Hi, we need a bench orbital shaker to go with our flask racks. Culture and chemistry labs buy the racks from us and then get the shaker somewhere else. It swirls flasks and bottles for hours or days: a flat table goes round a 30 mm circle, as their protocols ask, without turning. It must reach at least 250 rpm with 12 kg on the table, rack included, and it mustn't wander across the bench. They'll want to read the speed in digits, and run it continuously or have it stop by itself after up to 45 minutes. It must work with gloves on, and a PC should be able to read it over USB or nine-pin serial.

The racks we already make fix the top. They sit on a 440 mm square and latch into an opening in the middle of each edge, 13 wide and 9.5 high, centred 15.5 mm below the top face. Some also use two M6 threads, 250 mm apart on the front-to-back centreline. The shaker stands in rooms from 10 to 45 °C, gets spilled on (IP21, please) and is wiped with soapy water or 70% ethanol. Keep it within 560 wide, 650 deep and 135 high, because tall flasks have to fit under a shelf, and under 30 kg so two people can lift it. It runs on 230 V, 50 Hz with an ordinary C13 cord.

We expect about 1,000 a year, as a mid-priced product. We're a lab-equipment maker with a sheet-metal shop and a small machine shop. There's no money for large press dies, and one fitter builds each machine.

# The design

**What swings, and how hard**

The brief asks for 12 kg at 250 rpm. I size for 15 kg at 300 rpm, so that its limits are not the machine's. On a 15 mm radius the table accelerates at 0.015 × 31.4² = 14.8 m/s², so 15 kg pulls sideways with 222 N, in a direction that turns all the time. Flasks also put that force well above the table. It has to be carried within 135 mm of height, and much of it must not reach the bench.

**Three cranks keep the table parallel**

One option is a single central crank, with upright spring rods that carry the table and stop it turning. Under the height limit a rod can be about 100 mm long. To carry its quarter of 12 kg and a 4 kg table, 39 N, without buckling, a steel rod must be 1.4 mm thick. Bent 15 mm aside, it then sees 3 × 210,000 × 1.4 × 15 / 100² = 1,320 N/mm² on every turn, so it breaks. Two cranks would do, but they pass a dead centre where the second can reverse.

I use three equal cranks, one driven and two idling, at the corners of a triangle 300 wide and 210 deep. They are not in line, so there is no dead centre. The triangle's centroid is the table's centre, so each carries a third of the weight: (15 + 4.2) × 9.81 / 3 = 63 N.

With the load's centre 100 mm above the table, tilting adds or removes up to 222 × 143 / 210 = 151 N at a crank. A crank can therefore be pulled upwards. Circlips hold the outer rings and end screws clamp the inner rings, so the bearings hold the table down too. At the journal's 14.6 mm relief the bending stress is (214 × 15 + 95 × 25) / 305 = 18 N/mm². With about 40 from the end screw's preload, and trebled for the sharp corner, that makes 174. The crank pin, 11.6 mm at its relief and hollow there for its screw, reaches about 245 in the same way. Both are under C45's yield of about 305.

**A motor inside the ring**

A four-pole capacitor motor gives 19 W at 1,400 rpm, which is 130 N mm. I estimate 400 N mm of drag at the crank, so direct drive fails. A V-belt from 28 to 128 mm pulleys gives 306 rpm and 594 N mm before belt losses.

The motor's top is 85 mm above the bench. A plate passing over it would lift the table to about 137 mm, which is too high. So the carrier that joins the crank pins is a ring of 12.7 mm steel plate that orbits round the motor, and the machine stays at 120 mm. The belt runs under the chassis. The motor's plate slides 12 mm each way to fit and tension it.

**How much to balance**

Without counterweights, a full load shakes the case with 19.2 × 14.8 = 284 N. Balancing the full load moves the problem to the empty table: 222 N on a 26 kg machine needs a friction of 0.87 at the feet.

I balance the moving parts and 6 kg of load: 10.2 × 15 = 153 kg mm, split into three equal weights opposite the pins. That leaves 89 N empty and 133 N with 15 kg. The feet then need a friction of about 0.35, which rubber gives on a dry bench.

**Fits against creep and binding**

Each crank has two 6002 bearings in an aluminium housing and one 6001 in the carrier. The load turns round the outer rings, which would creep in a loose seat. The housing seats therefore grip by 0.018 to 0.045 mm when cold. At 65 °C the aluminium has outgrown the rings by 0.017 mm, which leaves the loosest pair 0.001 mm. That is too little to rule out creep, so these seats must get a retaining compound before release, as must the carrier's M7 seats, which can be 0.009 mm loose. C3 bearings have the clearance that this fit takes up.

Three cranks bind if their throws or spacings differ. The throws are held to 15 ± 0.02 mm. Carrier and chassis are both steel: an aluminium carrier would outgrow the chassis by about 0.09 mm over 300 mm for 25 K. The idlers' housings float 0.5 mm each way and are tightened last, while the cranks are turned.

**Spills above, heat below**

Four posts pass through the deck. Each opening is 54 mm across and clears the orbiting post by 2.8 mm. It has a rim 4.8 mm high, and a 90 mm rubber collar on the post overlaps the opening by 3 mm at the worst point of the orbit. The table's skirt ends 7 mm above the deck, too low for a finger. The deck's front and rear edges turn down outside the walls below.

The motor turns 51 W into heat. A fan wheel on its pulley draws air in through slots in the rear wall, down past the motor and out through the bottom hatch, where no spill can enter. A sensor counts its twelve blades to measure speed.

**Table, case and console**

The table is 3.42 mm aluminium with folded skirts, which hold the latch openings the racks need. The M6 threads get about three turns.

A drawn cover would need the press dies we don't have, so cover and pan are folded from 1.2 and 1.5 mm steel. The drive does not hang on them: its 6.35 mm chassis stands on four pillars directly above the feet.

The console slopes 17 degrees at the front right. Two 33 mm knobs suit gloves better than small keys. One sets speed. The other has fourteen marks: off, continuous, the timer's zero, then eleven five-minute steps to 55 minutes. Mains stays at the rear and in the earthed motor; the console has only 5 V, and its switch works a relay.

**Making 1,000 a year**

- Sheet parts are laser-cut or turret-punched, and folded where the shape needs it. Holes stay clear of the bends, and clinch nuts give threads in thin sheet. The latch openings end only one thickness, 3.5 mm, from theirs; if a trial fold distorts them, they must be milled afterwards.
- Carrier and counterweights are plasma-cut from plate, then machined only where they fit or clear something.
- Cranks, housings, pulleys, pillars and posts are turned from bar. Both bearing seats of a housing are bored in one chucking.
- Front panel, fascia, tray, knobs and table corners are moulded in ABS, with even walls and draft.
- Motor, belt, bearings, controls, display, sockets and fasteners are bought.

**Order of assembly**

Housings are warmed to 120 °C and take their bearings. They go into the chassis with the cranks, then pulley, motor, belt, counterweights and carrier follow. The idlers' housings are tightened, so the drive can be turned and checked on the bench. The pan gets feet, pillars, front panel and electronics, and the drive is lowered in. Hatch, fascia, tray, knobs, cover, collars and table close it.

**Check against the brief**

- Orbit 30 mm without turning: met, by three 15 mm throws.
- 250 rpm with 12 kg: 306 rpm by ratio; the drag is an estimate, so to be tested.
- Strength at 12 kg: met for a centred load with its centre of mass up to 100 mm above the table; with 15 kg the crank reaches about 245 N/mm² of 305, and the carrier about 40, or 120 at a hole, of some 180 in fatigue. Off-centre loads have yet to be worked out.
- Staying put: not yet met with a heavy load far off centre, otherwise to be tested. Centred loads need a friction of 0.35. A heavy load far off centre can still make it walk at top speed on a smooth, wet bench, and over the edge with its flasks. Rather than add mass, the main board must get a motion sensor before release, tested on such a bench, that stops the motor as soon as the case starts to slide. Still to be worked out are the signal that tells a slide from the case's normal sway, and how far the machine slides while the table runs down. The model still lacks this sensor.
- Racks: met; the square, openings and threads are as given.
- Size: met; 505 over the side screws (limit 560), 586 deep (650), 120 high (135).
- Mass: met, 26 kg against 30.
- 10 to 45 °C, nonstop: to be tested. I expect a motor case near 90 °C in the warmest room. At low speed the fan moves little air; a thermal cut-out guards the motor. If it trips in a nonstop run, the fan must get a motor of its own.
- IP21: finger gaps met. The USB opening, 14 × 13 mm, would let a 12.5 mm ball through, but its socket leaves at most 1.4 mm all round; the widest gaps left are the 9.5 mm latch openings. Dripping to be tested.
- Wiping with soapy water or ethanol: to be tested on the plastics and paint.
- Timer to 45 minutes, speed in digits: the scale reaches 55 and a display is fitted; the control program isn't in the model yet and is to be written and tested.
- Gloves: to be tested.
- C13 cord: met, by a C14 inlet. USB and serial: the main board carries a nine-pin socket and a USB type B socket; data link to be tested.
- Mid price: not costed; parts, moulds and fitting time must be added up first.

Two more points stay open. At "off" the 5 V supply stays live, so only pulling the cord isolates the machine: it needs a mains switch. And changing a belt means turning 26 kg over to reach the hatch: the service instructions must call for two people and a pulled cord.

design.py (build123d, millimetres) builds the pieces and their assembly, and ends with product, the parts list, where each made piece names the folder of its shop programs. Its other words: bodies: what moves as one, the first standing still; joins: how the copies of a body hold; joints: a tree, each at 0 in the pose drawn; holds_by: the pair that keeps a setting, or hand, or load; loops: pins that close a linkage; couples: gears, screws, belts and cables; order: each copy with the way it comes from, and how far; show: about six seconds of the product at work; in_place: wound, tied or threaded where it sits; carries: the load of its use; yearly: how many are made in a year; spec: the ratings, loads, sizes and flows of such a product; harnesses: wires and cables with their ends, holds and runs, cut to length; tolerances: datums, sizes and fits that matter, by piece. Part 1 of 2:

FILE: design.py
"""Digital orbital shaker: 30 mm orbit, 0 to 300 rpm, 15 kg."""
from math import atan2, cos, radians, sin, tan

from build123d import *


# Housing. The origin lies on the floor, under the middle of the orbit.
WIDTH, DEPTH, HEIGHT = 496, 500, 120
FLOOR_Z, DECK_Z = 10, 89
COVER_T, COVER_R = 1.21, 1.2
SIDE_SCREW_YS, SIDE_SCREW_Z, SIDE_HOLE = (-190, 190), 27, 7
EAVES, EAVES_HALF, EAVES_RELIEF = 8, 242.5, (1.5, 3)  # the deck's front and rear edges turn down outside the pan's walls
OPENING_D, RIM_D, RIM_H = 54, 62, 4.8  # raised openings for the posts
COVER_STUD, STUD_D, TAB_REACH, TAB_H = (-215, 212), 4, 8, 10  # earth stud and its tab

# Base pan and what it carries
PAN_T, PAN_R, PAN_LIP = 1.52, 1.5, 14
PAN_X, PAN_FRONT, PAN_REAR = WIDTH / 2 - COVER_T - 0.3, COVER_T + 0.5 - DEPTH / 2, DEPTH / 2 - 8
PAN_SIDE_Z, PAN_TOP_Z, PAN_FLOOR_Z = 42, DECK_Z - COVER_T, FLOOR_Z + PAN_T
FEET, FOOT_BUSH = [(x, y) for x in (-195, 195) for y in (-195, 195)], 3.5
HATCH_AT, HATCH, HATCH_LAP, HATCH_T = (0, -50), (180, 326), 14, 1.21  # under belt, pulleys and the motor's screws
HATCH_SCREWS = [(side * (HATCH[0] + HATCH_LAP) / 2, HATCH_AT[1] + y) for side in (-1, 1) for y in (-150, 0, 150)]
VENT_W, VENT_L, VENT_PITCH, REAR_VENT_X, REAR_VENT_Z = 4, 52, 8, 200, 48
PAN_STUDS, WASHER_T, RING_T = [(-110, 175), (-145, 175)], 0.8, 0.8  # earth studs, each with a washer and a ring terminal
CAPACITOR_AT, LUG_T = (-78, 170), 2
LOOM_X, GROMMET_Z, GROMMET_D = 116, 57, 10
FLOOR_TIES, EARTH_TIE = {f"f{k}": (LOOM_X, y) for k, y in enumerate((115, 10, -95, -200), 1)}, (-205, 225)
INLET_X, INLET_Z, INLET_CUT, INLET_PITCH = -130, 52, (28, 33), 40
BOARD_AT, BOARD, BOARD_T, BOARD_Z = (45, 200), (200, 80), 1.6, FLOOR_Z + 10
BOARD_HOLES = [(x, y) for x in (-95, 5, 95) for y in (-35, 23)]
TRIAC_SLOT_AT, TRIAC_SLOT = (-56.3, -22), (1, 14)  # lengthens the creepage between the triac's tab and its leads
USB_X, USB_Z, USB_CUT, USB = 20, 27.5, (14, 13), (12, 11, 16)  # the last is the type B socket: across, high and deep
DSUB_X, DSUB, DSUB_PITCH, DSUB_CUT = 68, (30.8, 12.5, 12.7), 25, (19.5, 10.5)  # nine-pin D-sub, IEC 60807-3
DSUB_Z, DSUB_LOCK_Y, JACK_THREAD = BOARD_Z + BOARD_T + DSUB[1] / 2, 31, (2.84, 0.635)  # 4-40 UNC

# Table
TABLE, SKIRT, TABLE_T, TABLE_R = 440, 24, 3.42, 3.8
TABLE_FLAT = TABLE / 2 - TABLE_R - TABLE_T
LATCH, LATCH_DOWN = (13, 9.5), 15.5  # the latch openings end one thickness from the bend
POST_X, POST_Y, TABLE_HOLE = 90, 125, 6  # the two free holes are tapped M6
POSTS = [(x, y) for x in (-POST_X, POST_X) for y in (-POST_Y, POST_Y)]

# Front panel and console. On the console's plane x runs across, y up the slope and z out of it.
PANEL_Y, SEAM, WALL, DRAFT = -265, 0.5, 3, 1
CONSOLE_W, CONSOLE_L, SLOPE, CHIN_Z = 200, 75, 17, 47
CONSOLE_X = (WIDTH - CONSOLE_W) / 2
CONSOLE = Plane((CONSOLE_X, PANEL_Y, DECK_Z - 0.2), (1, 0, 0), (0, -sin(radians(SLOPE)), cos(radians(SLOPE))))
PANEL_SCREWS = {(x, z): 18 if x > 0 and z > CHIN_Z else 13 for x in (-220, -80, 80, 220) for z in (24, 76)}  # with their bosses' lengths
FASCIA, FASCIA_Y, FASCIA_T, LEDGE = (191, 69), -37.5, 3, 3
TAPE_T = 1  # closed-cell tape, adhesive on both faces, seals the fascia to its ledge
WINDOW, WINDOW_AT, WINDOW_T = (49, 19.5), (-63.5, -34), 1.5
SPEED_AT, TIMER_AT, SCALE_R = (0, -36.5), (64, -36.5), 22.5
SCALE_START, SPEED_END, TIMER_STEP, TIMER_MARKS, POINTER = -150, 150, 25, 14, 38  # clockwise from the top
TIMER_END = SCALE_START + TIMER_STEP * (TIMER_MARKS - 1)
KNOB_D, KNOB_SKIRT_D, KNOB_H, KNOB_Z, KNOB_RIBS = 33, 36, 12, 0.6, 12
SHAFT_FLAT, SHAFT_TOP, CONTROL_LUG = 1.5, 10, 9.4  # 6 mm shaft, flatted to 4.5
HUB_Z, KNOB_CLIP_T = 3.6, 0.3
POT_BODY, TIMER_BODY, BUSH_RING = (21, 11), (24, 20), (13.9, 1.15)  # across and deep; the last takes an O-ring
TRAY_HALF, TRAY_FRONT, TRAY_Z, SUMP_X, SUMP_FRONT, TRAY_T = 92, -60.5, 26, 28, -56, 2.5
TOWERS, TOWER_Z, DRAINS = [(-60, -49), (42, -43)], -17, [(-30, -40), (65, -40)]
DISPLAY_BOARD, DISPLAY_BOARD_AT, DISPLAY_Z = (72, 33), (-54, -28.5), -10.8
MODULE, MODULE_AT = (50.3, 19, 8), (WINDOW_AT[0] - 1.5, WINDOW_AT[1])  # the display module
DISPLAY_HOLES = [(-86, -17), (-23, -17), (-23, -40)]

# Drive. The three cranks surround the table's centre and share its weight and the counterweights equally.
THROW, CRANK = 15, 180
DRIVE_AT, IDLERS = (0, -140), [(-150, 70), (150, 70)]
AXES = [DRIVE_AT, *IDLERS]
PILLAR_AF, PILLAR_H, POST_AF, POST_D = 19.05, 16.5, 15.875, 14
CHASSIS, CHASSIS_T, CHASSIS_Z = (430, 420), 6.35, PAN_FLOOR_Z + PILLAR_H
CHASSIS_TOP = CHASSIS_Z + CHASSIS_T
CHASSIS_TIES, CHASSIS_EARTHS = {"motor tie": (-40, 133), "sensor tie": (58, 133)}, [(-85, 130), (-195, 165)]
MAIN_BEARING, PIN_BEARING = (15, 32, 9), (12, 28, 8)  # 6002 and 6001, shielded and greased: bore, outside, width
CLIP_GROOVE, BORE_SLOT, BORE_CLIP_T = {32: 33.7, 28: 29.4}, 1.3, 1.2  # DIN 472
HOUSING_D, HOUSING_H, HOUSING_LIP, SPIGOT_D, FLANGE_D, FLANGE_T, FLANGE_R = 42, 28, 2, 40, 68, 9, 28
FLOAT, LEAD_IN, REAMED = 1, 0.4, 0.02  # the idlers' housings find their place within FLOAT before their screws are tightened
SPACER_D, SPACER_BORE, SPACER_H = 31.75, 28, 4
INNER_SPACER_D, INNER_SPACER_BORE = 19.05, 15.5
SEAT_GRIP, JOURNAL_PLAY = 0.02, 0.01  # M7 in the carrier; the inner rings slide on, and end screws clamp them
HOUSING_GRIP, HOUSING_BAND = 0.04, (-0.005, 0.011)  # R6: warm aluminium still grips the outer rings, round which the load turns
STACK = 2 * MAIN_BEARING[2] + SPACER_H
SHOULDER_Z = CHASSIS_Z + HOUSING_LIP + STACK
COLLAR_D, WEB_D, WEB_Z, WEB_TOP, PIN_COLLAR_D, PIN_Z = 19, 50, 5, 11, 16, 21
PULLEY_W, PULLEY_HUB_D, PULLEY_HUB_H, STUB_D = 10, 19, 3.5, 12
PULLEY_Z = -STACK - PULLEY_HUB_H - PULLEY_W / 2
DRAW, RELIEF, END_THREAD = 0.5, (0.2, 1.1), 10  # each journal ends DRAW short of what it carries; relief at its shoulder; M5 in its end
JOURNAL_END, STUB_END, PIN_END = DRAW - STACK, PULLEY_Z - PULLEY_W / 2 + DRAW, PIN_Z + PIN_BEARING[2] - DRAW
END_WASHER, JOURNAL_WASHER = (5.3, 15, 1.2), (5.5, 18, 2)  # ISO 7093 and ISO 7094
KEY, KEY_L, KEY_DEPTH, KEYWAY_W, KEYWAY_R, KEY_Z = 4, 10, 2.5, 4.05, 7.8, (JOURNAL_END + STUB_END) / 2  # DIN 6885
WEIGHT_R, WEIGHT_HALF, WEIGHT_T, HUB_R, HUB_T, RECESS_R, COLLAR_HOLE = 82, 80, 19.05, 30, 5, 32, 17
WEIGHT_SCREWS = [(0, 18), (-18, 0), (0, -18)]
CARRIER_T, CARRIER_W, CARRIER_EYE, CARRIER_LIP, CARRIER_HOLE = 12.7, 20, 42, 3.4, 24
CARRIER_Z = SHOULDER_Z + PIN_Z - CARRIER_LIP
POST_Z = CARRIER_Z + CARRIER_T
POST_H = HEIGHT - TABLE_T - POST_Z
DRIP, DRIP_Z = (POST_D - 0.5, 90, 3), 99  # a rubber collar on each post roofs its opening all round the orbit
BIG_D, SMALL_D, BELT_Z, CENTRES = 128, 28, SHOULDER_Z + PULLEY_Z, 178
V_WIDTH, V_OVER, V_UNDER, V_ANGLE = 5.3, 1.6, 4.7, {BIG_D: 36, SMALL_D: 32}  # ISO 4183 groove Y, about its datum line
MOTOR_AT, MOTOR_D, MOTOR_H, MOTOR_SHAFT, MOTOR_R = (0, DRIVE_AT[1] + CENTRES), 92, 47, 8, 30
PLATE, PLATE_T, PLATE_SCREWS = (184, 144), 3.42, [(x, y) for x in (-81, 81) for y in (-45, 45)]
TAKE_UP = 12  # the motor's travel each way, ISO 155
MOTOR_Z = CHASSIS_TOP + PLATE_T
SMALL_LOW, SMALL_TOP, SET_SCREW_Z = -4.5, 10, 6.5
FAN_R, FAN_HUB_R, FAN_T, FAN_SCREWS = 67, 43, 1.21, [(0, -10), (0, 10)]
BLADES, BLADE_FLAT, FLAP_R, FLAP_L, FLAP_ANGLE = 12, 8, 46, 11, 25
SENSOR_AT, SENSOR_L, SENSOR_Z = (40, 40), 18, BELT_Z + SMALL_TOP + FAN_T + 1

PITCH = {3: 0.5, 4: 0.7, 5: 0.8, 6: 1, 8: 1}
CLEAR, CLINCH_HOLE = {3: 3.4, 4: 4.5, 5: 5.5, 6: 6.6}, {3: 4.2, 4: 5.4, 6: 8.7}
SINK, SUNK_HOLE = {3: 6.72, 4: 8.96, 5: 11.2}, 4.8  # ISO 10642 heads; the hole under an M4 head in sheet
LOW, HIGH = (Align.CENTER, Align.CENTER, Align.MIN), (Align.CENTER, Align.CENTER, Align.MAX)


def revolved(outline):
    """A solid of revolution about z, from (radius, z) corners."""
    with BuildPart() as solid:
        with BuildSketch(Plane.XZ):
            Polygon(*outline, align=None)
        revolve(axis=Axis.Z)
    return solid.part


def drill_depth(d, thread):
    return thread + 3 * PITCH[d]


def tapped(d, thread):
    """A blind tapped hole, down from z = 0."""
    r, depth = (d - PITCH[d]) / 2, drill_depth(d, thread)
    return revolved([(0, 0), (d / 2, 0), (d / 2, -thread), (r, -thread), (r, -depth), (0, -depth - 0.6 * r)])


def folded(plane, path, t, r, length):
    """Sheet of thickness t and inner radius r; path is its outer face, with the metal on the left."""
    with BuildPart() as sheet:
        with BuildSketch(plane):
            with BuildLine():
                FilletPolyline(*path, radius=r + t)
                offset(amount=t, side=Side.LEFT)
            make_face()
        extrude(amount=length / 2, both=True)
    return sheet.part


def make_table():
    side = TABLE / 2
    path = [(side, -SKIRT), (side, 0), (-side, 0), (-side, -SKIRT)]
    with BuildPart() as table:
        for plane in (Plane.XZ, Plane.YZ):
            add(folded(plane, path, TABLE_T, TABLE_R, 2 * TABLE_FLAT))
        for plane in (Plane.XZ, Plane.YZ):
            with BuildSketch(plane), Locations((0, -LATCH_DOWN)):
                RectangleRounded(*LATCH, 1)
            extrude(amount=TABLE, both=True, mode=Mode.SUBTRACT)
        with Locations(*POSTS):
            CounterSinkHole(SUNK_HOLE / 2, SINK[4] / 2, counter_sink_angle=90)
        with Locations((0, -POST_Y), (0, POST_Y)):
            Hole(TABLE_HOLE / 2)
    return table.part


def corner_room():
    with BuildPart() as room:
        with BuildSketch(Plane.XY.offset(-SKIRT)), Locations((2.3, 2.3)):
            RectangleRounded(30, 30, 2, align=Align.MAX)
        extrude(amount=SKIRT - 4, taper=DRAFT / 2)
        with BuildSketch(Plane.XY.offset(-SKIRT)):
            Circle(5.6)
            with Locations((1.4, 1.4)):
                Rectangle(10, 10, align=Align.MIN, mode=Mode.INTERSECT)
        extrude(amount=SKIRT - 7, taper=DRAFT / 2)
    return room.part


def make_corner():
    """Fills a corner of the table; two wings lie behind the skirts."""
    r, straight = TABLE_R + TABLE_T, SKIRT - TABLE_R - TABLE_T
    with BuildPart() as corner:
        with BuildSketch(Plane.XZ):
            with BuildLine():
                Polyline((0, -0.2), (0, -SKIRT), (r, -SKIRT), (r - 0.2, -r))
                RadiusArc((r - 0.2, -r), (0, -0.2), -(r - 0.2))
            make_face()
        revolve(axis=Axis.Z, revolution_arc=90)
        with BuildSketch(Plane.XY.offset(-SKIRT)):
            Rectangle(20, 20, align=Align.MIN)
        extrude(amount=SKIRT, taper=DRAFT / 2, mode=Mode.INTERSECT)
        with BuildSketch(Plane.XY.offset(-SKIRT)), Locations((TABLE_R, TABLE_R)):  # wings
            Rectangle(14, 14, align=Align.MAX)
        extrude(amount=straight, taper=DRAFT / 2)
        add(corner_room(), mode=Mode.SUBTRACT)
    return corner.part


def make_cover():
    side, end = WIDTH / 2, DEPTH / 2
    rim = revolved([(0, 0), (RIM_D / 2 + RIM_H, 0), (RIM_D / 2, RIM_H), (0, RIM_H)])
    with BuildPart() as cover:
        add(folded(Plane.XZ, [(side, FLOOR_Z), (side, DECK_Z), (-side, DECK_Z), (-side, FLOOR_Z)], COVER_T, COVER_R, DEPTH))
        with Locations((0, -end, DECK_Z), (0, end, DECK_Z)):
            Box(2 * (EAVES_HALF + EAVES_RELIEF[0]), 2 * EAVES_RELIEF[1], 2 * EAVES, mode=Mode.SUBTRACT)
        add(folded(Plane.YZ, [(end, DECK_Z - EAVES), (end, DECK_Z), (-end, DECK_Z), (-end, DECK_Z - EAVES)], COVER_T, COVER_R, 2 * EAVES_HALF))
        with Locations(*[(*at, DECK_Z) for at in POSTS]):
            add(rim)
            with Locations((0, 0, -COVER_T)):
                add(rim, mode=Mode.SUBTRACT)
            Hole(OPENING_D / 2)
        with Locations((*COVER_STUD, DECK_Z)):
            Hole(STUD_D / 2)
        with Locations(Plane.YZ), Locations(*[(y, SIDE_SCREW_Z) for y in SIDE_SCREW_YS]):
            Hole(SIDE_HOLE / 2)
    return cover.part


def pan_holes():
    """The holes of each face; on the walls, y is the height."""
    with BuildSketch() as floor:
        with Locations(*FEET):
            Circle(CLEAR[6] / 2)
        with Locations(*PAN_STUDS, CAPACITOR_AT):
            Circle(STUD_D / 2)
        with Locations(BOARD_AT), Locations(*BOARD_HOLES):
            Circle(CLINCH_HOLE[3] / 2)
        with Locations(HATCH_AT):
            RectangleRounded(*HATCH, 10)
        with Locations(*HATCH_SCREWS):
            Circle(CLINCH_HOLE[4] / 2)
        with Locations(*FLOOR_TIES.values(), Location(EARTH_TIE, 90)), GridLocations(10, 0, 2, 1):
            Circle(2)
    with BuildSketch() as front:
        with Locations(*PANEL_SCREWS):
            Circle(CLEAR[4] / 2)
        with Locations((LOOM_X, GROMMET_Z)):
            Circle(GROMMET_D / 2)
    with BuildSketch() as rear:
        with Locations((INLET_X, INLET_Z)):
            RectangleRounded(*INLET_CUT, 1)
            with GridLocations(INLET_PITCH, 0, 2, 1):
                Circle(CLINCH_HOLE[3] / 2)
        with Locations((BOARD_AT[0] + USB_X, USB_Z)):
            RectangleRounded(*USB_CUT, 1)
        with Locations((BOARD_AT[0] + DSUB_X, DSUB_Z)):
            RectangleRounded(*DSUB_CUT, 1)
            SlotCenterToCenter(DSUB_PITCH, 3.2)
        with Locations((-REAR_VENT_X, REAR_VENT_Z), (REAR_VENT_X, REAR_VENT_Z)), GridLocations(VENT_PITCH, 0, 10, 1):  # cooling air in
            SlotOverall(VENT_L, VENT_W, rotation=90)
    with BuildSketch() as side, Locations(*[(y, SIDE_SCREW_Z) for y in SIDE_SCREW_YS]):
        Circle(CLINCH_HOLE[6] / 2)
    return {"floor": floor.sketch, "front": front.sketch, "rear": rear.sketch, "side": side.sketch}


def make_pan():
    holes = pan_holes()
    bend, middle = PAN_R + PAN_T, (PAN_FRONT + PAN_REAR) / 2
    across = [(-PAN_X, PAN_SIDE_Z), (-PAN_X, FLOOR_Z), (PAN_X, FLOOR_Z), (PAN_X, PAN_SIDE_Z)]
    along = [(PAN_FRONT + PAN_LIP, PAN_TOP_Z), (PAN_FRONT, PAN_TOP_Z), (PAN_FRONT, FLOOR_Z),
             (PAN_REAR, FLOOR_Z), (PAN_REAR, PAN_TOP_Z), (PAN_REAR - PAN_LIP, PAN_TOP_Z)]
    with BuildPart() as pan:
        add(folded(Plane.XZ.offset(-middle), across, PAN_T, PAN_R, PAN_REAR - PAN_FRONT - 2 * bend))
        add(folded(Plane.YZ, along, PAN_T, PAN_R, 2 * (PAN_X - bend)))
        for name, plane in (("floor", Plane.XY.offset(FLOOR_Z)), ("front", Plane.XZ.offset(-PAN_FRONT)), ("rear", Plane.XZ.offset(-PAN_REAR)),
                            ("side", Plane.YZ.offset(PAN_X)), ("side", Plane.YZ.offset(-PAN_X))):
            with BuildSketch(plane):
                add(holes[name])
            extrude(amount=PAN_T, both=True, mode=Mode.SUBTRACT)
    return pan.part


def hatch_outline():
    with BuildSketch() as outline:
        with Locations(HATCH_AT):
            RectangleRounded(HATCH[0] + 2 * HATCH_LAP, HATCH[1] + 2 * HATCH_LAP, 10)
        with Locations(*HATCH_SCREWS):
            Circle(CLEAR[4] / 2, mode=Mode.SUBTRACT)
        with Locations(MOTOR_AT), GridLocations(VENT_PITCH, VENT_L + VENT_PITCH, 17, 2):  # cooling air out
            SlotOverall(VENT_L, VENT_W, rotation=90, mode=Mode.SUBTRACT)
    return outline.sketch


def make_hatch():
    with BuildPart() as hatch:
        extrude(hatch_outline(), -HATCH_T)
    return hatch.part


def on_console(x, y, z=0):
    return tuple(CONSOLE.from_local_coords((x, y, z)))


def panel_body(inset):
    """Front strip and console as one solid, open-ended at the rear and drafted toward the front."""
    lean, back, half = tan(radians(DRAFT)), -DEPTH / 2 + 10, WIDTH / 2
    nose = on_console(0, -CONSOLE_L)[1:]
    chin_z = CHIN_Z + 65 * lean
    chin = (nose[0] + (nose[1] - chin_z) * tan(radians(SLOPE)), chin_z)
    root = half - 15 * lean
    with BuildPart() as body:
        with BuildSketch(Plane.YZ):
            Polygon((back, FLOOR_Z - 0.1), (back, DECK_Z + 0.1), on_console(0, 0)[1:], nose, chin, (PANEL_Y, CHIN_Z), (PANEL_Y, FLOOR_Z + 0.2), align=None)
            if inset:
                offset(amount=-inset, kind=Kind.INTERSECTION)
        extrude(amount=WIDTH, both=True)
        with BuildSketch():
            left = half - CONSOLE_W
            Polygon((-half - 10 * lean, back), (-root, PANEL_Y), (left, PANEL_Y), (left + 80 * lean, PANEL_Y - 80),
                    (root - 80 * lean, PANEL_Y - 80), (half + 10 * lean, back), align=None)
            if inset:
                offset(amount=-inset, kind=Kind.INTERSECTION)
        extrude(amount=HEIGHT, mode=Mode.INTERSECT)
        if not inset:
            fillet([edge for edge in body.edges() if edge.center().Z > CHIN_Z + 2 and edge.center().Y < back - 1], 1.5)
    return body.part


def fascia_opening():
    """The fascia's recess and the opening within its ledge; their rear walls are upright, for a slide that lifts."""
    with BuildPart() as opening:
        for inset, depth in ((0, FASCIA_T), (LEDGE, 18)):
            front, rear = FASCIA_Y - FASCIA[1] / 2 + inset, FASCIA_Y + FASCIA[1] / 2 - inset
            corners = [(front, 100), (front, -depth), *[(rear + (z + FASCIA_T) * tan(radians(SLOPE + 1)), z) for z in (-depth, 80)]]
            with BuildSketch(Plane.YZ.offset(CONSOLE_X)):
                Polygon(*[on_console(0, *corner)[1:] for corner in corners], align=None)
            extrude(amount=FASCIA[0] / 2 - inset, both=True)
    return opening.part


def chin_opening():
    with BuildPart() as opening:
        with BuildSketch(Plane((CONSOLE_X, PANEL_Y - 20, CHIN_Z - 0.5))):
            Trapezoid(2 * TRAY_HALF - 7, 55, 90 - DRAFT, rotation=180)
        extrude(amount=8)
    return opening.part


def panel_room():
    with BuildPart() as room:
        add(panel_body(WALL))
        with BuildSketch(CONSOLE):  # thicker wall under the fascia's ledge
            Rectangle(CONSOLE_W + 10, 2 * CONSOLE_L, align=HIGH[1:])
        extrude(amount=-FASCIA_T - 1.2, mode=Mode.SUBTRACT)
    return room.part


def make_front_panel():
    rear = Plane.XZ.offset(DEPTH / 2)
    with BuildPart() as panel:
        add(panel_body(0))
        add(panel_room(), mode=Mode.SUBTRACT)
        split(bisect_by=rear.offset(SEAM))
        with Locations((CONSOLE_X, PANEL_Y - 4, DECK_Z - 3.5)):  # beam behind the fascia
            Box(FASCIA[0] - 2 * LEDGE - 2, 4.6, 14, align=HIGH)
        for (x, z), length in PANEL_SCREWS.items():  # bosses, each tied to the nearer lip
            lip = DECK_Z - 1.5 if z > CHIN_Z else FLOOR_Z + 1.5
            reach = length + DEPTH / 2 + PAN_FRONT
            with BuildSketch(rear.offset(length)), Locations((x, (z + lip) / 2)):
                Rectangle(2, abs(lip - z))
            extrude(amount=SEAM - length, taper=DRAFT)
            with BuildSketch(rear.offset(length)), Locations((x, z)):
                Circle(3.9)
            extrude(amount=-reach, taper=DRAFT)
            with BuildSketch(Plane.XZ.offset(-PAN_FRONT)), Locations((x, z)):
                Circle(1.47)
            extrude(amount=reach - 0.5, taper=DRAFT / 2, mode=Mode.SUBTRACT)
        add([fascia_opening(), chin_opening()], mode=Mode.SUBTRACT)
    return panel.part


def tray_body(inset):
    """The tray's two levels as one solid, untrimmed at the top and the rear."""
    with BuildPart() as body:
        for left, front, floor in ((SUMP_X, SUMP_FRONT, FLOOR_Z), (-TRAY_HALF, TRAY_FRONT, TRAY_Z)):
            with BuildPart() as level:
                with BuildSketch(CONSOLE.offset(-15)), Locations((left + inset, front + inset)):
                    Rectangle(TRAY_HALF - left - 2 * inset, 80, align=Align.MIN)
                extrude(amount=-70, taper=DRAFT)
                split(bisect_by=Plane.XY.offset(floor + inset))
    return body.part


CHIN = Plane((0, PANEL_Y, CHIN_Z), (1, 0, 0), (0, sin(radians(DRAFT)), cos(radians(DRAFT))))


def tower(inset):
    """A screw tower of the tray, or with an inset its hollow, down from the fascia's boss."""
    return revolved([(0, -inset), (5 - 0.7 * inset, -inset), (6 - 0.7 * inset, -70), (0, -70)])


def make_tray():
    places = [CONSOLE.location * Pos(*at, TOWER_Z) for at in TOWERS]
    with BuildPart() as towers:
        with Locations(*places):
            add(tower(0))
        add(tray_body(1) + Pos(0, 0, 30) * tray_body(1), mode=Mode.INTERSECT)
    with BuildPart() as tray:
        add(tray_body(0))
        add(tray_body(TRAY_T), mode=Mode.SUBTRACT)
        split(bisect_by=CHIN, keep=Keep.BOTTOM)
        split(bisect_by=Plane.XZ.offset(-PANEL_Y))
        add(towers.part)
        with Locations(*places):
            add(tower(2), mode=Mode.SUBTRACT)
            Cylinder(1.65, 5, mode=Mode.SUBTRACT)
        with Locations(CONSOLE), Locations(*DRAINS):
            Cylinder(2, DECK_Z, align=HIGH, mode=Mode.SUBTRACT)
    return tray.part


def make_fascia():
    rim = FASCIA_T - TAPE_T
    with BuildPart() as fascia:
        with BuildSketch(Plane.XY.offset(-rim)), Locations((0, FASCIA_Y)):
            Rectangle(FASCIA[0] - 0.6, FASCIA[1] - 0.6)
        extrude(amount=rim, taper=DRAFT)
        for z, rib, taper, mode in ((-rim, 0, DRAFT, Mode.ADD), (-FASCIA_T, 1.3, -DRAFT, Mode.SUBTRACT)):  # back and stiffening rib
            with BuildSketch(Plane.XY.offset(z)), Locations((0, FASCIA_Y)):
                Rectangle(FASCIA[0] - 2 * (LEDGE + rib) - 0.6, FASCIA[1] - 2 * (LEDGE + rib) - 3)
            extrude(amount=-FASCIA_T - 3 - z, taper=taper, mode=mode)
        for places, end in ((TOWERS, TOWER_Z), (DISPLAY_HOLES, DISPLAY_Z)):  # bosses
            with BuildSketch(Plane.XY.offset(-FASCIA_T)), Locations(*places):
                Circle(3.1)
            extrude(amount=end + FASCIA_T, taper=DRAFT)
            with BuildSketch(Plane.XY.offset(end)), Locations(*places):
                Circle(1.2)
            extrude(amount=1 - FASCIA_T - end, taper=DRAFT / 2, mode=Mode.SUBTRACT)
        for size, depth in (((WINDOW[0] + 0.6, WINDOW[1] + 0.6), WINDOW_T), ((WINDOW[0] - 2.6, WINDOW[1] - 3.5), FASCIA_T)):
            with BuildSketch(), Locations(WINDOW_AT):
                Rectangle(*size)
            extrude(amount=-depth, taper=DRAFT, mode=Mode.SUBTRACT)
        with Locations((*MODULE_AT, DISPLAY_Z + MODULE[2] + 0.3)):  # room for the module's face
            Box(MODULE[0] + 1, MODULE[1] + 1, 1, align=HIGH, mode=Mode.SUBTRACT)
        with Locations((*SPEED_AT, -FASCIA_T), (*TIMER_AT, -FASCIA_T)):  # bush, O-ring and a blind hole for the lug
            Cone(5.1, 5.15, FASCIA_T, align=LOW, mode=Mode.SUBTRACT)
            Cylinder(BUSH_RING[0] / 2, BUSH_RING[1], align=LOW, mode=Mode.SUBTRACT)
            with Locations((-CONTROL_LUG, 0)):
                Cylinder(1.2, 1.6, align=LOW, mode=Mode.SUBTRACT)
        with BuildSketch():  # scales
            SlotArc(CenterArc(SPEED_AT, SCALE_R, 90 - SPEED_END + 10, SPEED_END - SCALE_START - 25, mode=Mode.PRIVATE), 1)
            with Locations(SPEED_AT), PolarLocations(SCALE_R, 1, 90 - SCALE_START):
                Circle(1)
            with Locations(TIMER_AT), PolarLocations(SCALE_R, TIMER_MARKS, 90 - TIMER_END, TIMER_END - SCALE_START, endpoint=True):
                Circle(0.9)
        extrude(amount=-0.3, mode=Mode.SUBTRACT)
    return fascia.part


TAPE = (FASCIA[0] - 0.2, FASCIA[1] - 0.2)


def make_tape():
    with BuildPart() as tape:
        Box(*TAPE, TAPE_T, align=LOW)
        Box(TAPE[0] - 2 * LEDGE, TAPE[1] - 2 * LEDGE, TAPE_T, align=LOW, mode=Mode.SUBTRACT)
    return tape.part


def make_window():
    with BuildPart() as window:
        Box(*WINDOW, WINDOW_T, align=HIGH)
    return window.part


def d_section(grip=0):
    """The 6 mm shaft, its flat opposite the pointer."""
    with BuildSketch() as section:
        Circle(3 - grip)
        split(bisect_by=Plane.XZ.offset(SHAFT_FLAT - grip), keep=Keep.BOTTOM)
    return section.sketch


def make_knob():
    r, seat = KNOB_D / 2, SHAFT_TOP - KNOB_Z
    with BuildPart() as knob:
        add(revolved([(0, 0), (KNOB_SKIRT_D / 2, 0), (KNOB_SKIRT_D / 2 - 0.1, 1.5), (r, 2.5), (r - 0.7, KNOB_H), (0, KNOB_H)]))
        fillet(knob.edges().sort_by(Axis.Z)[-1], 1)
        with PolarLocations(r - 0.5, KNOB_RIBS), Locations((0, 0, 1.2)):
            Cone(1.2, 0.6, KNOB_H / 2, align=LOW)
        with BuildSketch(Plane.XY.offset(KNOB_H)):  # pointer
            SlotCenterPoint((0, 7.5), (0, 14), 1.5)
        extrude(amount=0.6)
        add(revolved([(0, 0), (r - 2, 0), (r - 2.7, KNOB_H - 2), (0, KNOB_H - 2)]), mode=Mode.SUBTRACT)
        with BuildSketch(Plane.XY.offset(KNOB_H - 2)):  # hub
            add(d_section(-1.6))
        extrude(amount=HUB_Z + 2 - KNOB_H, taper=DRAFT / 2)
        with BuildSketch():
            add(d_section(0.03 - KNOB_CLIP_T))
        extrude(amount=seat, mode=Mode.SUBTRACT)
    return knob.part


FLANGE_HOLES = [(FLANGE_R * cos(radians(a)), FLANGE_R * sin(radians(a))) for a in (90, 210, 330)]
DRIVE_SCREWS, IDLER_SCREWS = [[(x + a, y + b) for x, y in axes for a, b in FLANGE_HOLES] for axes in ([DRIVE_AT], IDLERS)]
PLATE_BOLTS = [(MOTOR_AT[0] + x, MOTOR_AT[1] + y) for x, y in PLATE_SCREWS]


def chassis_outline():
    with BuildSketch() as plate:
        Rectangle(*CHASSIS)
        with Locations((0, 145)):  # room for the main board
            Rectangle(340, 100, align=(Align.CENTER, Align.MIN), mode=Mode.SUBTRACT)
        fillet(plate.vertices(), 5)
        with Locations(MOTOR_AT):  # room for the fan wheel
            SlotCenterToCenter(2 * TAKE_UP, 2 * FAN_R + 8, rotation=90, mode=Mode.SUBTRACT)
        with Locations(*PLATE_BOLTS):  # slots to tension the belt
            SlotCenterToCenter(2 * TAKE_UP, CLEAR[6], rotation=90, mode=Mode.SUBTRACT)
        with Locations(*AXES):
            Circle((SPIGOT_D + FLOAT) / 2, mode=Mode.SUBTRACT)
        with Locations(*FEET):
            Circle(CLEAR[6] / 2, mode=Mode.SUBTRACT)
        with Locations(*CHASSIS_TIES.values()), GridLocations(13.5, 0, 2, 1):
            Circle(3.5, mode=Mode.SUBTRACT)
    return plate.sketch


def make_chassis():
    with BuildPart() as chassis:
        extrude(chassis_outline(), CHASSIS_T)
        with Locations(*CHASSIS_EARTHS):
            Hole(2)
        with Locations(*IDLER_SCREWS):
            Hole((5 + FLOAT) / 2)
        with Locations(*[Location(at, (180, 0, 0)) for at in DRIVE_SCREWS]):
            CounterSinkHole(CLEAR[5] / 2, SINK[5] / 2, counter_sink_angle=90)
    return chassis.part


def make_housing():
    spigot, seat, groove, top = SPIGOT_D / 2, (MAIN_BEARING[1] - HOUSING_GRIP) / 2, CLIP_GROOVE[32] / 2, HOUSING_LIP + STACK
    flange = CHASSIS_T + FLANGE_T
    with BuildPart() as housing:
        add(revolved([(SPACER_BORE / 2, 0), (spigot - 0.5, 0), (spigot, 0.5), (spigot, CHASSIS_T), (FLANGE_D / 2, CHASSIS_T),
                      (FLANGE_D / 2, flange - 0.5), (FLANGE_D / 2 - 0.5, flange), (HOUSING_D / 2, flange), (HOUSING_D / 2, HOUSING_H - 0.5),
                      (HOUSING_D / 2 - 0.5, HOUSING_H), (seat + LEAD_IN, HOUSING_H), (seat, HOUSING_H - LEAD_IN), (seat, top + BORE_SLOT),
                      (groove, top + BORE_SLOT), (groove, top), (seat, top), (seat, HOUSING_LIP), (SPACER_BORE / 2, HOUSING_LIP)]))
        with Locations(*FLANGE_HOLES):
            Hole(2.5)
    return housing.part


def ring(bore, outside, height):
    with BuildPart() as piece:
        Cylinder(outside / 2, height, align=LOW)
        Hole(bore / 2)
    return piece.part


def hexagon(bore, across, height):
    with BuildPart() as piece:
        with BuildSketch():
            RegularPolygon(across / 2, 6, major_radius=False)
            if bore:
                Circle(bore / 2, mode=Mode.SUBTRACT)
        extrude(amount=height)
    return piece.part


def make_spacer():
    return ring(SPACER_BORE, SPACER_D, SPACER_H)


def make_inner_spacer():
    return ring(INNER_SPACER_BORE, INNER_SPACER_D, SPACER_H)


def make_pillar():
    return hexagon(6, PILLAR_AF, PILLAR_H)


POST_THREADS = {4: 10.5, 5: 13.6}


def make_post():
    with BuildPart() as post:
        add(hexagon(0, POST_AF, DRIP_Z - POST_Z))
        Cylinder(POST_D / 2, POST_H, align=LOW)
        chamfer(post.edges().sort_by(Axis.Z)[-1], 0.4)
        for place, d in ((Pos(0, 0, POST_H), 4), (Rot(180, 0, 0), 5)):
            with Locations(place):
                add(tapped(d, POST_THREADS[d]), mode=Mode.SUBTRACT)
    return post.part


def make_drip_collar():
    return ring(*DRIP)


def journal(d, shoulder, end):
    """Outline of a ground journal, from the relief at its shoulder to its chamfered end."""
    r, way = (d - JOURNAL_PLAY) / 2, 1 if end > shoulder else -1
    root, far = d / 2 - RELIEF[0], shoulder + way * RELIEF[1]
    return [(root, shoulder), (root, far), (r, far), (r, end - way * 0.5), (r - 0.5, end)]


def crank_to(end):
    """Web, pin and journal, with the pulley's stub if it ends beyond the journal."""
    stub = (STUB_D - JOURNAL_PLAY) / 2
    tip = [(stub, JOURNAL_END), (stub, end + 0.5), (stub - 0.5, end)] if end < JOURNAL_END else []
    with BuildPart() as crank:
        add(revolved([(0, WEB_TOP), (WEB_D / 2, WEB_TOP), (WEB_D / 2, WEB_Z), (COLLAR_D / 2, WEB_Z), (COLLAR_D / 2, 0),
                      *journal(MAIN_BEARING[0], 0, JOURNAL_END), *tip, (0, end)]))
        with Locations((THROW, 0)):
            add(revolved([(0, WEB_TOP), (PIN_COLLAR_D / 2, WEB_TOP), (PIN_COLLAR_D / 2, PIN_Z), *journal(PIN_BEARING[0], PIN_Z, PIN_END), (0, PIN_END)]))
        with Locations((THROW, 0, PIN_END), Location((0, 0, end), (180, 0, 0))):
            add(tapped(5, END_THREAD), mode=Mode.SUBTRACT)
        with Locations(*WEIGHT_SCREWS):
            Hole(2.5)
    return crank.part


def make_idler():
    return crank_to(JOURNAL_END)


def make_eccentric():
    with BuildPart() as eccentric:
        add(crank_to(STUB_END))
        with Locations((STUB_D / 2 - KEY_DEPTH, 0, KEY_Z)):
            add(make_key(), mode=Mode.SUBTRACT)
    return eccentric.part


def weight_outline():
    with BuildSketch() as outline:
        with BuildLine():
            rim = CenterArc((0, 0), WEIGHT_R, 180 - WEIGHT_HALF, 2 * WEIGHT_HALF)
            Polyline(rim @ 1, (0, 0), rim @ 0)
        make_face()
        Circle(HUB_R)
        fillet([v for v in outline.vertices() if abs(v.Y) > 1], 6)
    return outline.sketch


def make_counterweight():
    with BuildPart() as weight:
        extrude(weight_outline(), -WEIGHT_T)
        with Locations((0, 0, -HUB_T)):
            Cylinder(RECESS_R, WEIGHT_T, align=HIGH, mode=Mode.SUBTRACT)
        with Locations((THROW, 0)):
            Hole(COLLAR_HOLE / 2)
        with Locations(*WEIGHT_SCREWS):
            CounterSinkHole(CLEAR[5] / 2, SINK[5] / 2, counter_sink_angle=90)
    return weight.part


def carrier_outline():
    """A ring through the crank pins and the posts, with the motor inside it."""
    corners = sorted(AXES + POSTS, key=lambda at: atan2(at[1], at[0]))
    with BuildSketch() as outline:
        line = Polygon(*corners, align=None, mode=Mode.PRIVATE)
        offset(line, CARRIER_W / 2, mode=Mode.ADD)
        offset(line, -CARRIER_W / 2, mode=Mode.SUBTRACT)
        with Locations(*AXES):
            Circle(CARRIER_EYE / 2)
    return outline.sketch


def make_carrier():
    seat, groove, floor = (PIN_BEARING[1] - SEAT_GRIP) / 2, CLIP_GROOVE[28] / 2, CARRIER_LIP + PIN_BEARING[2]
    with BuildPart() as carrier:
        extrude(carrier_outline(), CARRIER_T)
        with Locations(*AXES):
            Hole(CARRIER_HOLE / 2)
            Cylinder(seat, floor, align=LOW, mode=Mode.SUBTRACT)
            Cone(seat + LEAD_IN, seat, LEAD_IN, align=LOW, mode=Mode.SUBTRACT)
            with Locations((0, 0, CARRIER_LIP)):
                Cylinder(groove, BORE_SLOT, align=HIGH, mode=Mode.SUBTRACT)
        with Locations(*[Location(at, (180, 0, 0)) for at in POSTS]):
            CounterSinkHole(CLEAR[5] / 2, SINK[5] / 2, counter_sink_angle=90)
    return carrier.part


def vee(datum_d, over=V_OVER, under=V_UNDER):
    """The four corners of a V-groove about z = 0, from the lower lip to the upper."""
    slope, r = tan(radians(V_ANGLE[datum_d] / 2)), datum_d / 2
    lip, root = V_WIDTH / 2 + over * slope, V_WIDTH / 2 - under * slope
    return [(r + over, -lip), (r - under, -root), (r - under, root), (r + over, lip)]


def make_pulley():
    r, h, hub = BIG_D / 2 + V_OVER, PULLEY_W / 2, PULLEY_HUB_D / 2
    with BuildPart() as pulley:
        add(revolved([(0, -h), (r, -h), *vee(BIG_D), (r, h), (hub, h), (hub, h + PULLEY_HUB_H), (0, h + PULLEY_HUB_H)]))
        Hole((STUB_D + REAMED) / 2)
        Box(KEYWAY_R, KEYWAY_W, 2 * PULLEY_W, align=(Align.MIN, Align.CENTER, Align.CENTER), mode=Mode.SUBTRACT)
    return pulley.part


FAN_THREAD = 4.6


def make_motor_pulley():
    r = SMALL_D / 2 + V_OVER
    with BuildPart() as pulley:
        add(revolved([(0, SMALL_LOW), (r, SMALL_LOW), *vee(SMALL_D), (r, SMALL_TOP), (0, SMALL_TOP)]))
        Hole((MOTOR_SHAFT + REAMED) / 2)
        with Locations(Location((0, 0, SET_SCREW_Z), (0, 90, 0))):
            Cylinder(2, r, align=LOW, mode=Mode.SUBTRACT)
        with Locations(*[(*at, SMALL_TOP) for at in FAN_SCREWS]):
            add(tapped(3, FAN_THREAD), mode=Mode.SUBTRACT)
    return pulley.part


def fan_outline():
    """The flat of the wheel: its hub and the blades' leading parts, which the speed sensor counts."""
    with BuildSketch() as outline:
        Circle(FAN_HUB_R)
        with PolarLocations(0, BLADES):
            Rectangle(FAN_R, BLADE_FLAT, align=Align.MIN)
        Circle(MOTOR_SHAFT / 2 + 0.1, mode=Mode.SUBTRACT)
        with Locations(*FAN_SCREWS):
            Circle(CLEAR[3] / 2, mode=Mode.SUBTRACT)
    return outline.sketch


def make_fan():
    """Turning anticlockwise from above, its trailing flaps draw air down round the motor and blow it out through the hatch."""
    with BuildPart() as flap:
        with BuildSketch(Plane.YZ.offset(FLAP_R)):
            with BuildLine():
                bend = JernArc((0, FAN_T), (-1, 0), 2 * FAN_T, FLAP_ANGLE)
                PolarLine(bend @ 1, FLAP_L, 180 + FLAP_ANGLE)
                offset(amount=FAN_T, side=Side.LEFT)
            make_face()
        extrude(amount=FAN_R - FLAP_R)
    with BuildPart() as fan:
        extrude(fan_outline(), FAN_T)
        with PolarLocations(0, BLADES):
            add(flap.part)
    return fan.part


MOTOR_HOLES = [(MOTOR_R * cos(radians(a)), MOTOR_R * sin(radians(a))) for a in (45, 135, 225, 315)]


def plate_outline():
    with BuildSketch() as windows:  # for the cooling air, between four spokes
        Circle(FAN_R - 1)
        Circle(MOTOR_D / 2 + 2, mode=Mode.SUBTRACT)
        for turn in (-45, 45):
            Rectangle(2 * FAN_R, 20, rotation=turn, mode=Mode.SUBTRACT)
        fillet(windows.vertices(), 3)
    with BuildSketch() as outline:
        RectangleRounded(*PLATE, 6)
        add(windows.sketch, mode=Mode.SUBTRACT)
        Circle(16, mode=Mode.SUBTRACT)
        with Locations(*PLATE_SCREWS):
            Circle(CLINCH_HOLE[6] / 2, mode=Mode.SUBTRACT)
    return outline.sketch


def make_motor_plate():
    with BuildPart() as plate:
        extrude(plate_outline(), PLATE_T)
        with Locations(SENSOR_AT):
            Hole(4)
        with Locations(*[Location(at, (180, 0, 0)) for at in MOTOR_HOLES]):
            CounterSinkHole(SUNK_HOLE / 2, SINK[4] / 2, counter_sink_angle=90)
    return plate.part


def bare_board(size, holes):
    with BuildPart() as board:
        with BuildSketch():
            Rectangle(*size)
            with Locations(*holes):
                Circle(1.6, mode=Mode.SUBTRACT)
        extrude(amount=BOARD_T)
    return board.part


def make_main_board():
    with BuildPart() as board:
        add(bare_board(BOARD, [*BOARD_HOLES, *[(DSUB_X + s * DSUB_PITCH / 2, DSUB_LOCK_Y) for s in (-1, 1)]]))
        with BuildSketch(), Locations(TRIAC_SLOT_AT):
            SlotOverall(TRIAC_SLOT[1], TRIAC_SLOT[0], rotation=90)
        extrude(amount=BOARD_T, mode=Mode.SUBTRACT)
    return board.part


def on_display_board(x, y):
    """The board lies turned over, its parts away from the fascia."""
    return DISPLAY_BOARD_AT[0] - x, y - DISPLAY_BOARD_AT[1]


def make_display_board():
    return bare_board(DISPLAY_BOARD, [on_display_board(*at) for at in DISPLAY_HOLES])


# Bought parts
def make_screw(d, length, head_d, head_h, key=0):
    """Cap screw with a hexagon socket of that key, or pan head with a cross recess."""
    with BuildPart() as screw:
        Cylinder(head_d / 2, head_h, align=LOW)
        fillet(screw.edges().sort_by(Axis.Z)[-1], head_h * (0.1 if key else 0.55))
        Cylinder(d / 2, length, align=HIGH)
        with BuildSketch(Plane.XY.offset(head_h)):
            if key:
                RegularPolygon(key / 2, 6, major_radius=False)
            else:
                Rectangle(head_d / 2, d / 6)
                Rectangle(d / 6, head_d / 2)
        extrude(amount=-head_h / 2, mode=Mode.SUBTRACT)
    return screw.part


def make_sunk_screw(d, length, key):
    with BuildPart() as screw:
        add(revolved([(0, 0), (SINK[d] / 2, 0), (d / 2, (d - SINK[d]) / 2), (d / 2, -length), (0, -length)]))
        with BuildSketch():
            RegularPolygon(key / 2, 6, major_radius=False)
        extrude(amount=-0.4 * d, mode=Mode.SUBTRACT)
    return screw.part


def make_clinch_nut(d, outside, height):
    shank = CLINCH_HOLE[d]
    return revolved([(d / 2, -0.9), (shank / 2, -0.9), (shank / 2, 0), (outside / 2, 0), (outside / 2, height), (d / 2, height)])


def make_circlip(bore, outside, t):
    with BuildPart() as clip:
        add(ring(bore, outside, t))
        Box(outside, bore / 6, t, align=(Align.MIN, Align.CENTER, Align.MIN), mode=Mode.SUBTRACT)
    return clip.part


def make_key():
    with BuildPart() as key:
        with BuildSketch(Plane.YZ):
            SlotOverall(KEY_L, KEY, rotation=90)
        extrude(amount=KEY)
    return key.part


def make_belt():
    s = (BIG_D - SMALL_D) / 2 / CENTRES
    big, small = [Vector(x - s * d / 2, (1 - s * s) ** 0.5 * d / 2) for x, d in ((0, BIG_D), (-CENTRES, SMALL_D))]
    with BuildPart() as belt:
        with BuildLine() as path:
            ThreePointArc((big.X, -big.Y), (BIG_D / 2, 0), big)
            Line(big, small)
            ThreePointArc(small, (-CENTRES - SMALL_D / 2, 0), (small.X, -small.Y))
            Line((small.X, -small.Y), (big.X, -big.Y))
        with BuildSketch(Plane((0, 0, 0), (-s, -(1 - s * s) ** 0.5, 0), (-(1 - s * s) ** 0.5, s, 0))):
            Polygon(*vee(BIG_D, 1.1, 2.9), align=None)
        sweep(path=path.wire(), is_frenet=False)
    return belt.part


def make_motor():
    with BuildPart() as motor:
        Cylinder(MOTOR_D / 2, MOTOR_H, align=LOW)
        chamfer(motor.edges().sort_by(Axis.Z)[-1], 4)
        Cylinder(MOTOR_SHAFT / 2, 20, align=LOW, mode=Mode.SUBTRACT)
        with Locations(*MOTOR_HOLES):
            Cylinder(2, 8, align=LOW, mode=Mode.SUBTRACT)
    return motor.part


def make_motor_shaft():
    with BuildPart() as shaft:
        Cylinder(MOTOR_SHAFT / 2, 40)
        with Locations((MOTOR_SHAFT / 2 - 0.5, 0, -4)):
            Box(2, MOTOR_SHAFT, 20, align=(Align.MIN, Align.CENTER, Align.MAX), mode=Mode.SUBTRACT)
    return shaft.part


def make_capacitor():
    with BuildPart() as capacitor:
        Box(12, 16, LUG_T, align=LOW)
        Hole(CLEAR[4] / 2)
        with Locations((14, 0)):
            Box(16, 38, 27, align=LOW)
    return capacitor.part


def make_inlet():
    """IEC 60320 C14 with a fuse drawer; its flange lies on z = 0."""
    with BuildPart() as inlet:
        Box(INLET_PITCH + 10, INLET_CUT[1] + 3, 3, align=LOW)
        with BuildSketch():
            RectangleRounded(INLET_CUT[0] - 0.4, INLET_CUT[1] - 0.4, 1.5)
        extrude(amount=-24)
        with BuildSketch(Plane.XY.offset(3)) as mouth, Locations((0, 6)):
            Rectangle(24.5, 16.5)
            chamfer(mouth.vertices().group_by(Axis.Y)[-1], 4.5)
        extrude(amount=-17, mode=Mode.SUBTRACT)
        for x, y, length in ((-7, 4, 12), (7, 4, 12), (0, 8, 15)):
            with Locations((x, y, -14)):
                Box(2, 4, length, align=LOW)
        with Locations((0, -10, 3)):
            Box(24, 10, 0.5, align=HIGH, mode=Mode.SUBTRACT)
        with GridLocations(INLET_PITCH, 0, 2, 1), Locations((0, 0, 3)):
            CounterSinkHole(CLEAR[3] / 2, SINK[3] / 2, counter_sink_angle=90)
    return inlet.part


def make_serial_socket():
    """The face of its flange lies on z = 0."""
    with BuildPart() as socket:
        Box(*DSUB, align=HIGH)
        with BuildSketch() as shell:
            Trapezoid(17, 7.9, 80)
            fillet(shell.vertices(), 2)
            with Locations((0, -1.42)), GridLocations(2.77, 0, 5, 1):
                Circle(0.6, mode=Mode.SUBTRACT)
            with Locations((0, 1.42)), GridLocations(2.77, 0, 4, 1):
                Circle(0.6, mode=Mode.SUBTRACT)
        extrude(amount=6)
        with GridLocations(DSUB_PITCH, 0, 2, 1):
            Cylinder(JACK_THREAD[0] / 2, 6, align=HIGH, mode=Mode.SUBTRACT)
    return socket.part


def make_usb_socket():
    """USB type B; its face lies on z = 0."""
    with BuildPart() as socket:
        Box(*USB, align=HIGH)
        with BuildSketch() as mouth:
            Rectangle(8.5, 7.8)
            chamfer(mouth.vertices().group_by(Axis.Y)[0], 1.6)
        extrude(amount=-9, mode=Mode.SUBTRACT)
        with Locations((0, 0, -9)):
            Box(5.6, 3.2, 8, align=LOW)
    return socket.part


def make_jack_post():
    with BuildPart() as post:
        add(hexagon(JACK_THREAD[0], 4.75, 4.8))
        with Locations((0, 0, 1)):
            Cylinder(JACK_THREAD[0] / 2, 7, align=HIGH)
    return post.part


def make_earth_tab():
    with BuildPart() as tab:
        Cylinder(4, RING_T, align=LOW)
        Box(TAB_REACH, 6.3, RING_T, align=(Align.MIN, Align.CENTER, Align.MIN))
        with Locations((TAB_REACH, 0)):
            Box(RING_T, 6.3, TAB_H, align=LOW)
        Hole(2.15)
    return tab.part


def make_control(d, depth):
    """Potentiometer with an M10 x 0.75 bush and a locating lug."""
    with BuildPart() as control:
        add(revolved([(0, -depth), (d / 2, -depth), (d / 2, 0), (5, 0), (5, 5.8), (3, 5.8), (3, 0), (0, 0)]))
        with Locations((-CONTROL_LUG, 0)):
            Cylinder(1, 1.4, align=LOW)
    return control.part


def make_control_shaft():
    with BuildPart() as shaft:
        Cylinder(3, 6, align=LOW)
        extrude(d_section(), SHAFT_TOP + FASCIA_T)
    return shaft.part


def make_knob_clip():
    """A steel spring sleeve that grips the shaft; its barbs, which bite into the hub, are left off"""
    with BuildPart() as clip:
        with BuildSketch(Plane.XY.offset(HUB_Z)):
            add(d_section(-KNOB_CLIP_T))
            add(d_section(0.03), mode=Mode.SUBTRACT)
            Rectangle(0.6, 4, align=(Align.CENTER, Align.MIN), mode=Mode.SUBTRACT)
        extrude(amount=5.5)
    return clip.part


def make_digits():
    with BuildPart() as digits:
        with BuildSketch():
            for x in (-6.35, 6.35, 19.05):
                with Locations((x + 3.7, 3.3), (x + 2.8, -3.3)):
                    SlotOverall(6, 1.3, rotation=82)
            with Locations((19.9, 6.6)):
                SlotOverall(5.6, 1.3)
        extrude(amount=0.2)
    return digits.part


def block(*size):
    with BuildPart() as piece:
        Box(*size, align=LOW)
    return piece.part


if __name__ == "__main__":
    flip, console, crank = Rot(180, 0, 0), CONSOLE.location, Rot(0, 0, CRANK)
    cranks = [Pos(*at, SHOULDER_Z) * crank for at in AXES]
    pins = [place * Pos(THROW, 0, PIN_Z) for place in cranks]
    ends = [cranks[0] * Pos(0, 0, STUB_END - DRAW) * flip, *[place * Pos(0, 0, PIN_BEARING[2]) for place in pins]]
    journals = [place * Pos(0, 0, -STACK) * flip for place in cranks[1:]]
    seats = [Pos(*at, CHASSIS_Z + HOUSING_LIP + z) for at in AXES for z in (0, MAIN_BEARING[2] + SPACER_H)]
    orbit = Pos(THROW * cos(radians(CRANK)), THROW * sin(radians(CRANK)))
    motor, rotor = Pos(*MOTOR_AT, MOTOR_Z), Pos(*MOTOR_AT, BELT_Z)
    sides = [Pos(s * PAN_X, y, SIDE_SCREW_Z) * Rot(0, 90 * s, 0) for s in (-1, 1) for y in SIDE_SCREW_YS]
    inlet = Pos(INLET_X, PAN_REAR, INLET_Z) * Rot(90, 180, 0)
    serial = Pos(BOARD_AT[0] + DSUB_X, PAN_REAR - PAN_T, DSUB_Z) * Rot(-90, 0, 0)
    usb = Pos(BOARD_AT[0] + USB_X, PAN_REAR, BOARD_Z + BOARD_T + USB[1] / 2) * Rot(-90, 0, 0)
    studs = [*[Pos(*at, FLOOR_Z) for at in PAN_STUDS], Pos(*COVER_STUD, DECK_Z) * flip]
    stud_seats = [place * Pos(0, 0, t) for place, t in zip(studs, (PAN_T, PAN_T, COVER_T))]
    controls = [console * Pos(*at, -FASCIA_T) for at in (SPEED_AT, TIMER_AT)]
    pointer, board = Rot(0, 0, -POINTER), Pos(*BOARD_AT, BOARD_Z)
    knobs = [place * Pos(0, 0, FASCIA_T + KNOB_Z) * pointer for place in controls]

    corner, housing, spacer, idler, pillar, post, knob = make_corner(), make_housing(), make_spacer(), make_idler(), make_pillar(), make_post(), make_knob()
    weight, button = make_counterweight(), make_screw(5, 10, 9.5, 2.75, 3)
    foot = revolved([(6, -FLOOR_Z), (14, -FLOOR_Z), (15, 0), (3.2, 0), (3.2, -FOOT_BUSH), (6, -FOOT_BUSH)])
    neck = GROMMET_D / 2
    grommet = revolved([(3, -3), (neck - 0.2, -3), (neck + 0.8, 0), (neck, 0), (neck, PAN_T), (neck + 2, PAN_T), (neck + 2, PAN_T + 2), (3, PAN_T + 2)])
    stud, pan3, tapping = revolved([(0, 0), (2, 0), (2, 12), (0, 12)]), make_screw(3, 6, 5.6, 2.4), make_screw(3.5, 13, 6.6, 2.9)

    assembly = Compound(children=[
        make_pan(),  # Base pan-1
        Pos(0, 0, FLOOR_Z) * make_hatch(),  # Hatch-1
        make_cover(),  # Cover-1
        make_front_panel(),  # Front panel-1
        make_tray(),  # Console tray-1
        console * make_fascia(),  # Fascia-1
        console * Pos(0, FASCIA_Y, -FASCIA_T) * make_tape(),  # Fascia tape-1
        console * Pos(*WINDOW_AT) * make_window(),  # Window-1
        *[place * knob for place in knobs],  # Knob
        orbit * Pos(0, 0, HEIGHT) * make_table(),  # Table-1
        *[orbit * Rot(0, 0, a) * Pos(TABLE_FLAT, TABLE_FLAT, HEIGHT) * corner for a in (0, 90, 180, 270)],  # Table corner
        *[orbit * Pos(*at, POST_Z) * post for at in POSTS],  # Post
        *[orbit * Pos(*at, DRIP_Z) * make_drip_collar() for at in POSTS],  # Drip collar
        orbit * Pos(0, 0, CARRIER_Z) * make_carrier(),  # Carrier-1
        *[Pos(*at, PAN_FLOOR_Z) * pillar for at in FEET],  # Pillar
        Pos(0, 0, CHASSIS_Z) * make_chassis(),  # Chassis-1
        *[Pos(*at, CHASSIS_Z) * housing for at in AXES],  # Bearing housing
        *[place * Pos(0, 0, MAIN_BEARING[2]) * spacer for place in seats[::2]],  # Bearing spacer
        *[place * Pos(0, 0, MAIN_BEARING[2]) * make_inner_spacer() for place in seats[::2]],  # Inner spacer
        cranks[0] * make_eccentric(),  # Drive eccentric-1
        *[place * idler for place in cranks[1:]],  # Idler eccentric
        *[place * Pos(0, 0, WEB_TOP + HUB_T) * weight for place in cranks],  # Counterweight
        cranks[0] * Pos(0, 0, PULLEY_Z) * make_pulley(),  # Large pulley-1
        rotor * make_motor_pulley(),  # Motor pulley-1
        rotor * Pos(0, 0, SMALL_TOP) * make_fan(),  # Fan wheel-1
        motor * Pos(0, 0, -PLATE_T) * make_motor_plate(),  # Motor plate-1
        board * make_main_board(),  # Main board-1
        console * Pos(*DISPLAY_BOARD_AT, DISPLAY_Z) * Rot(0, 180, 0) * make_display_board(),  # Display board-1
        motor * make_motor(),  # Motor-1
        motor * make_motor_shaft(),  # Motor shaft-1
        Pos(*DRIVE_AT, BELT_Z) * Rot(0, 0, -90) * make_belt(),  # Belt-1
        Pos(*MOTOR_AT, SENSOR_Z) * Pos(*SENSOR_AT) * revolved([(0, 0), (4, 0), (4, SENSOR_L), (0, SENSOR_L)]),  # Speed sensor-1
        motor * Pos(*SENSOR_AT) * hexagon(8, 13, 4),  # Sensor nut-1
        Pos(*CAPACITOR_AT, PAN_FLOOR_Z) * Rot(0, 0, 90) * make_capacitor(),  # Capacitor-1
        inlet * make_inlet(),  # Mains inlet-1
        serial * make_serial_socket(),  # Serial socket-1
        usb * make_usb_socket(),  # USB socket-1
        *[serial * Pos(s * DSUB_PITCH / 2, 0, PAN_T) * make_jack_post() for s in (-1, 1)],  # Jack post
        controls[0] * make_control(*POT_BODY),  # Speed potentiometer-1
        controls[0] * pointer * make_control_shaft(),  # Speed shaft-1
        controls[1] * make_control(*TIMER_BODY),  # Timer switch-1
        controls[1] * pointer * make_control_shaft(),  # Timer shaft-1
        *[place * Pos(0, 0, FASCIA_T) * hexagon(10, 14, 2) for place in controls],  # Bush nut
        *[place * Pos(0, 0, BUSH_RING[1] / 2) * Torus(5.75, 0.75) for place in controls],  # Bush ring
        *[place * make_knob_clip() for place in knobs],  # Knob clip
        console * Pos(*MODULE_AT, DISPLAY_Z) * block(*MODULE),  # Display-1
        console * Pos(*MODULE_AT, DISPLAY_Z + MODULE[2]) * make_digits(),  # LED digits-1
        *[place * ring(MAIN_BEARING[0], 20.4, MAIN_BEARING[2]) for place in seats],  # Main inner ring
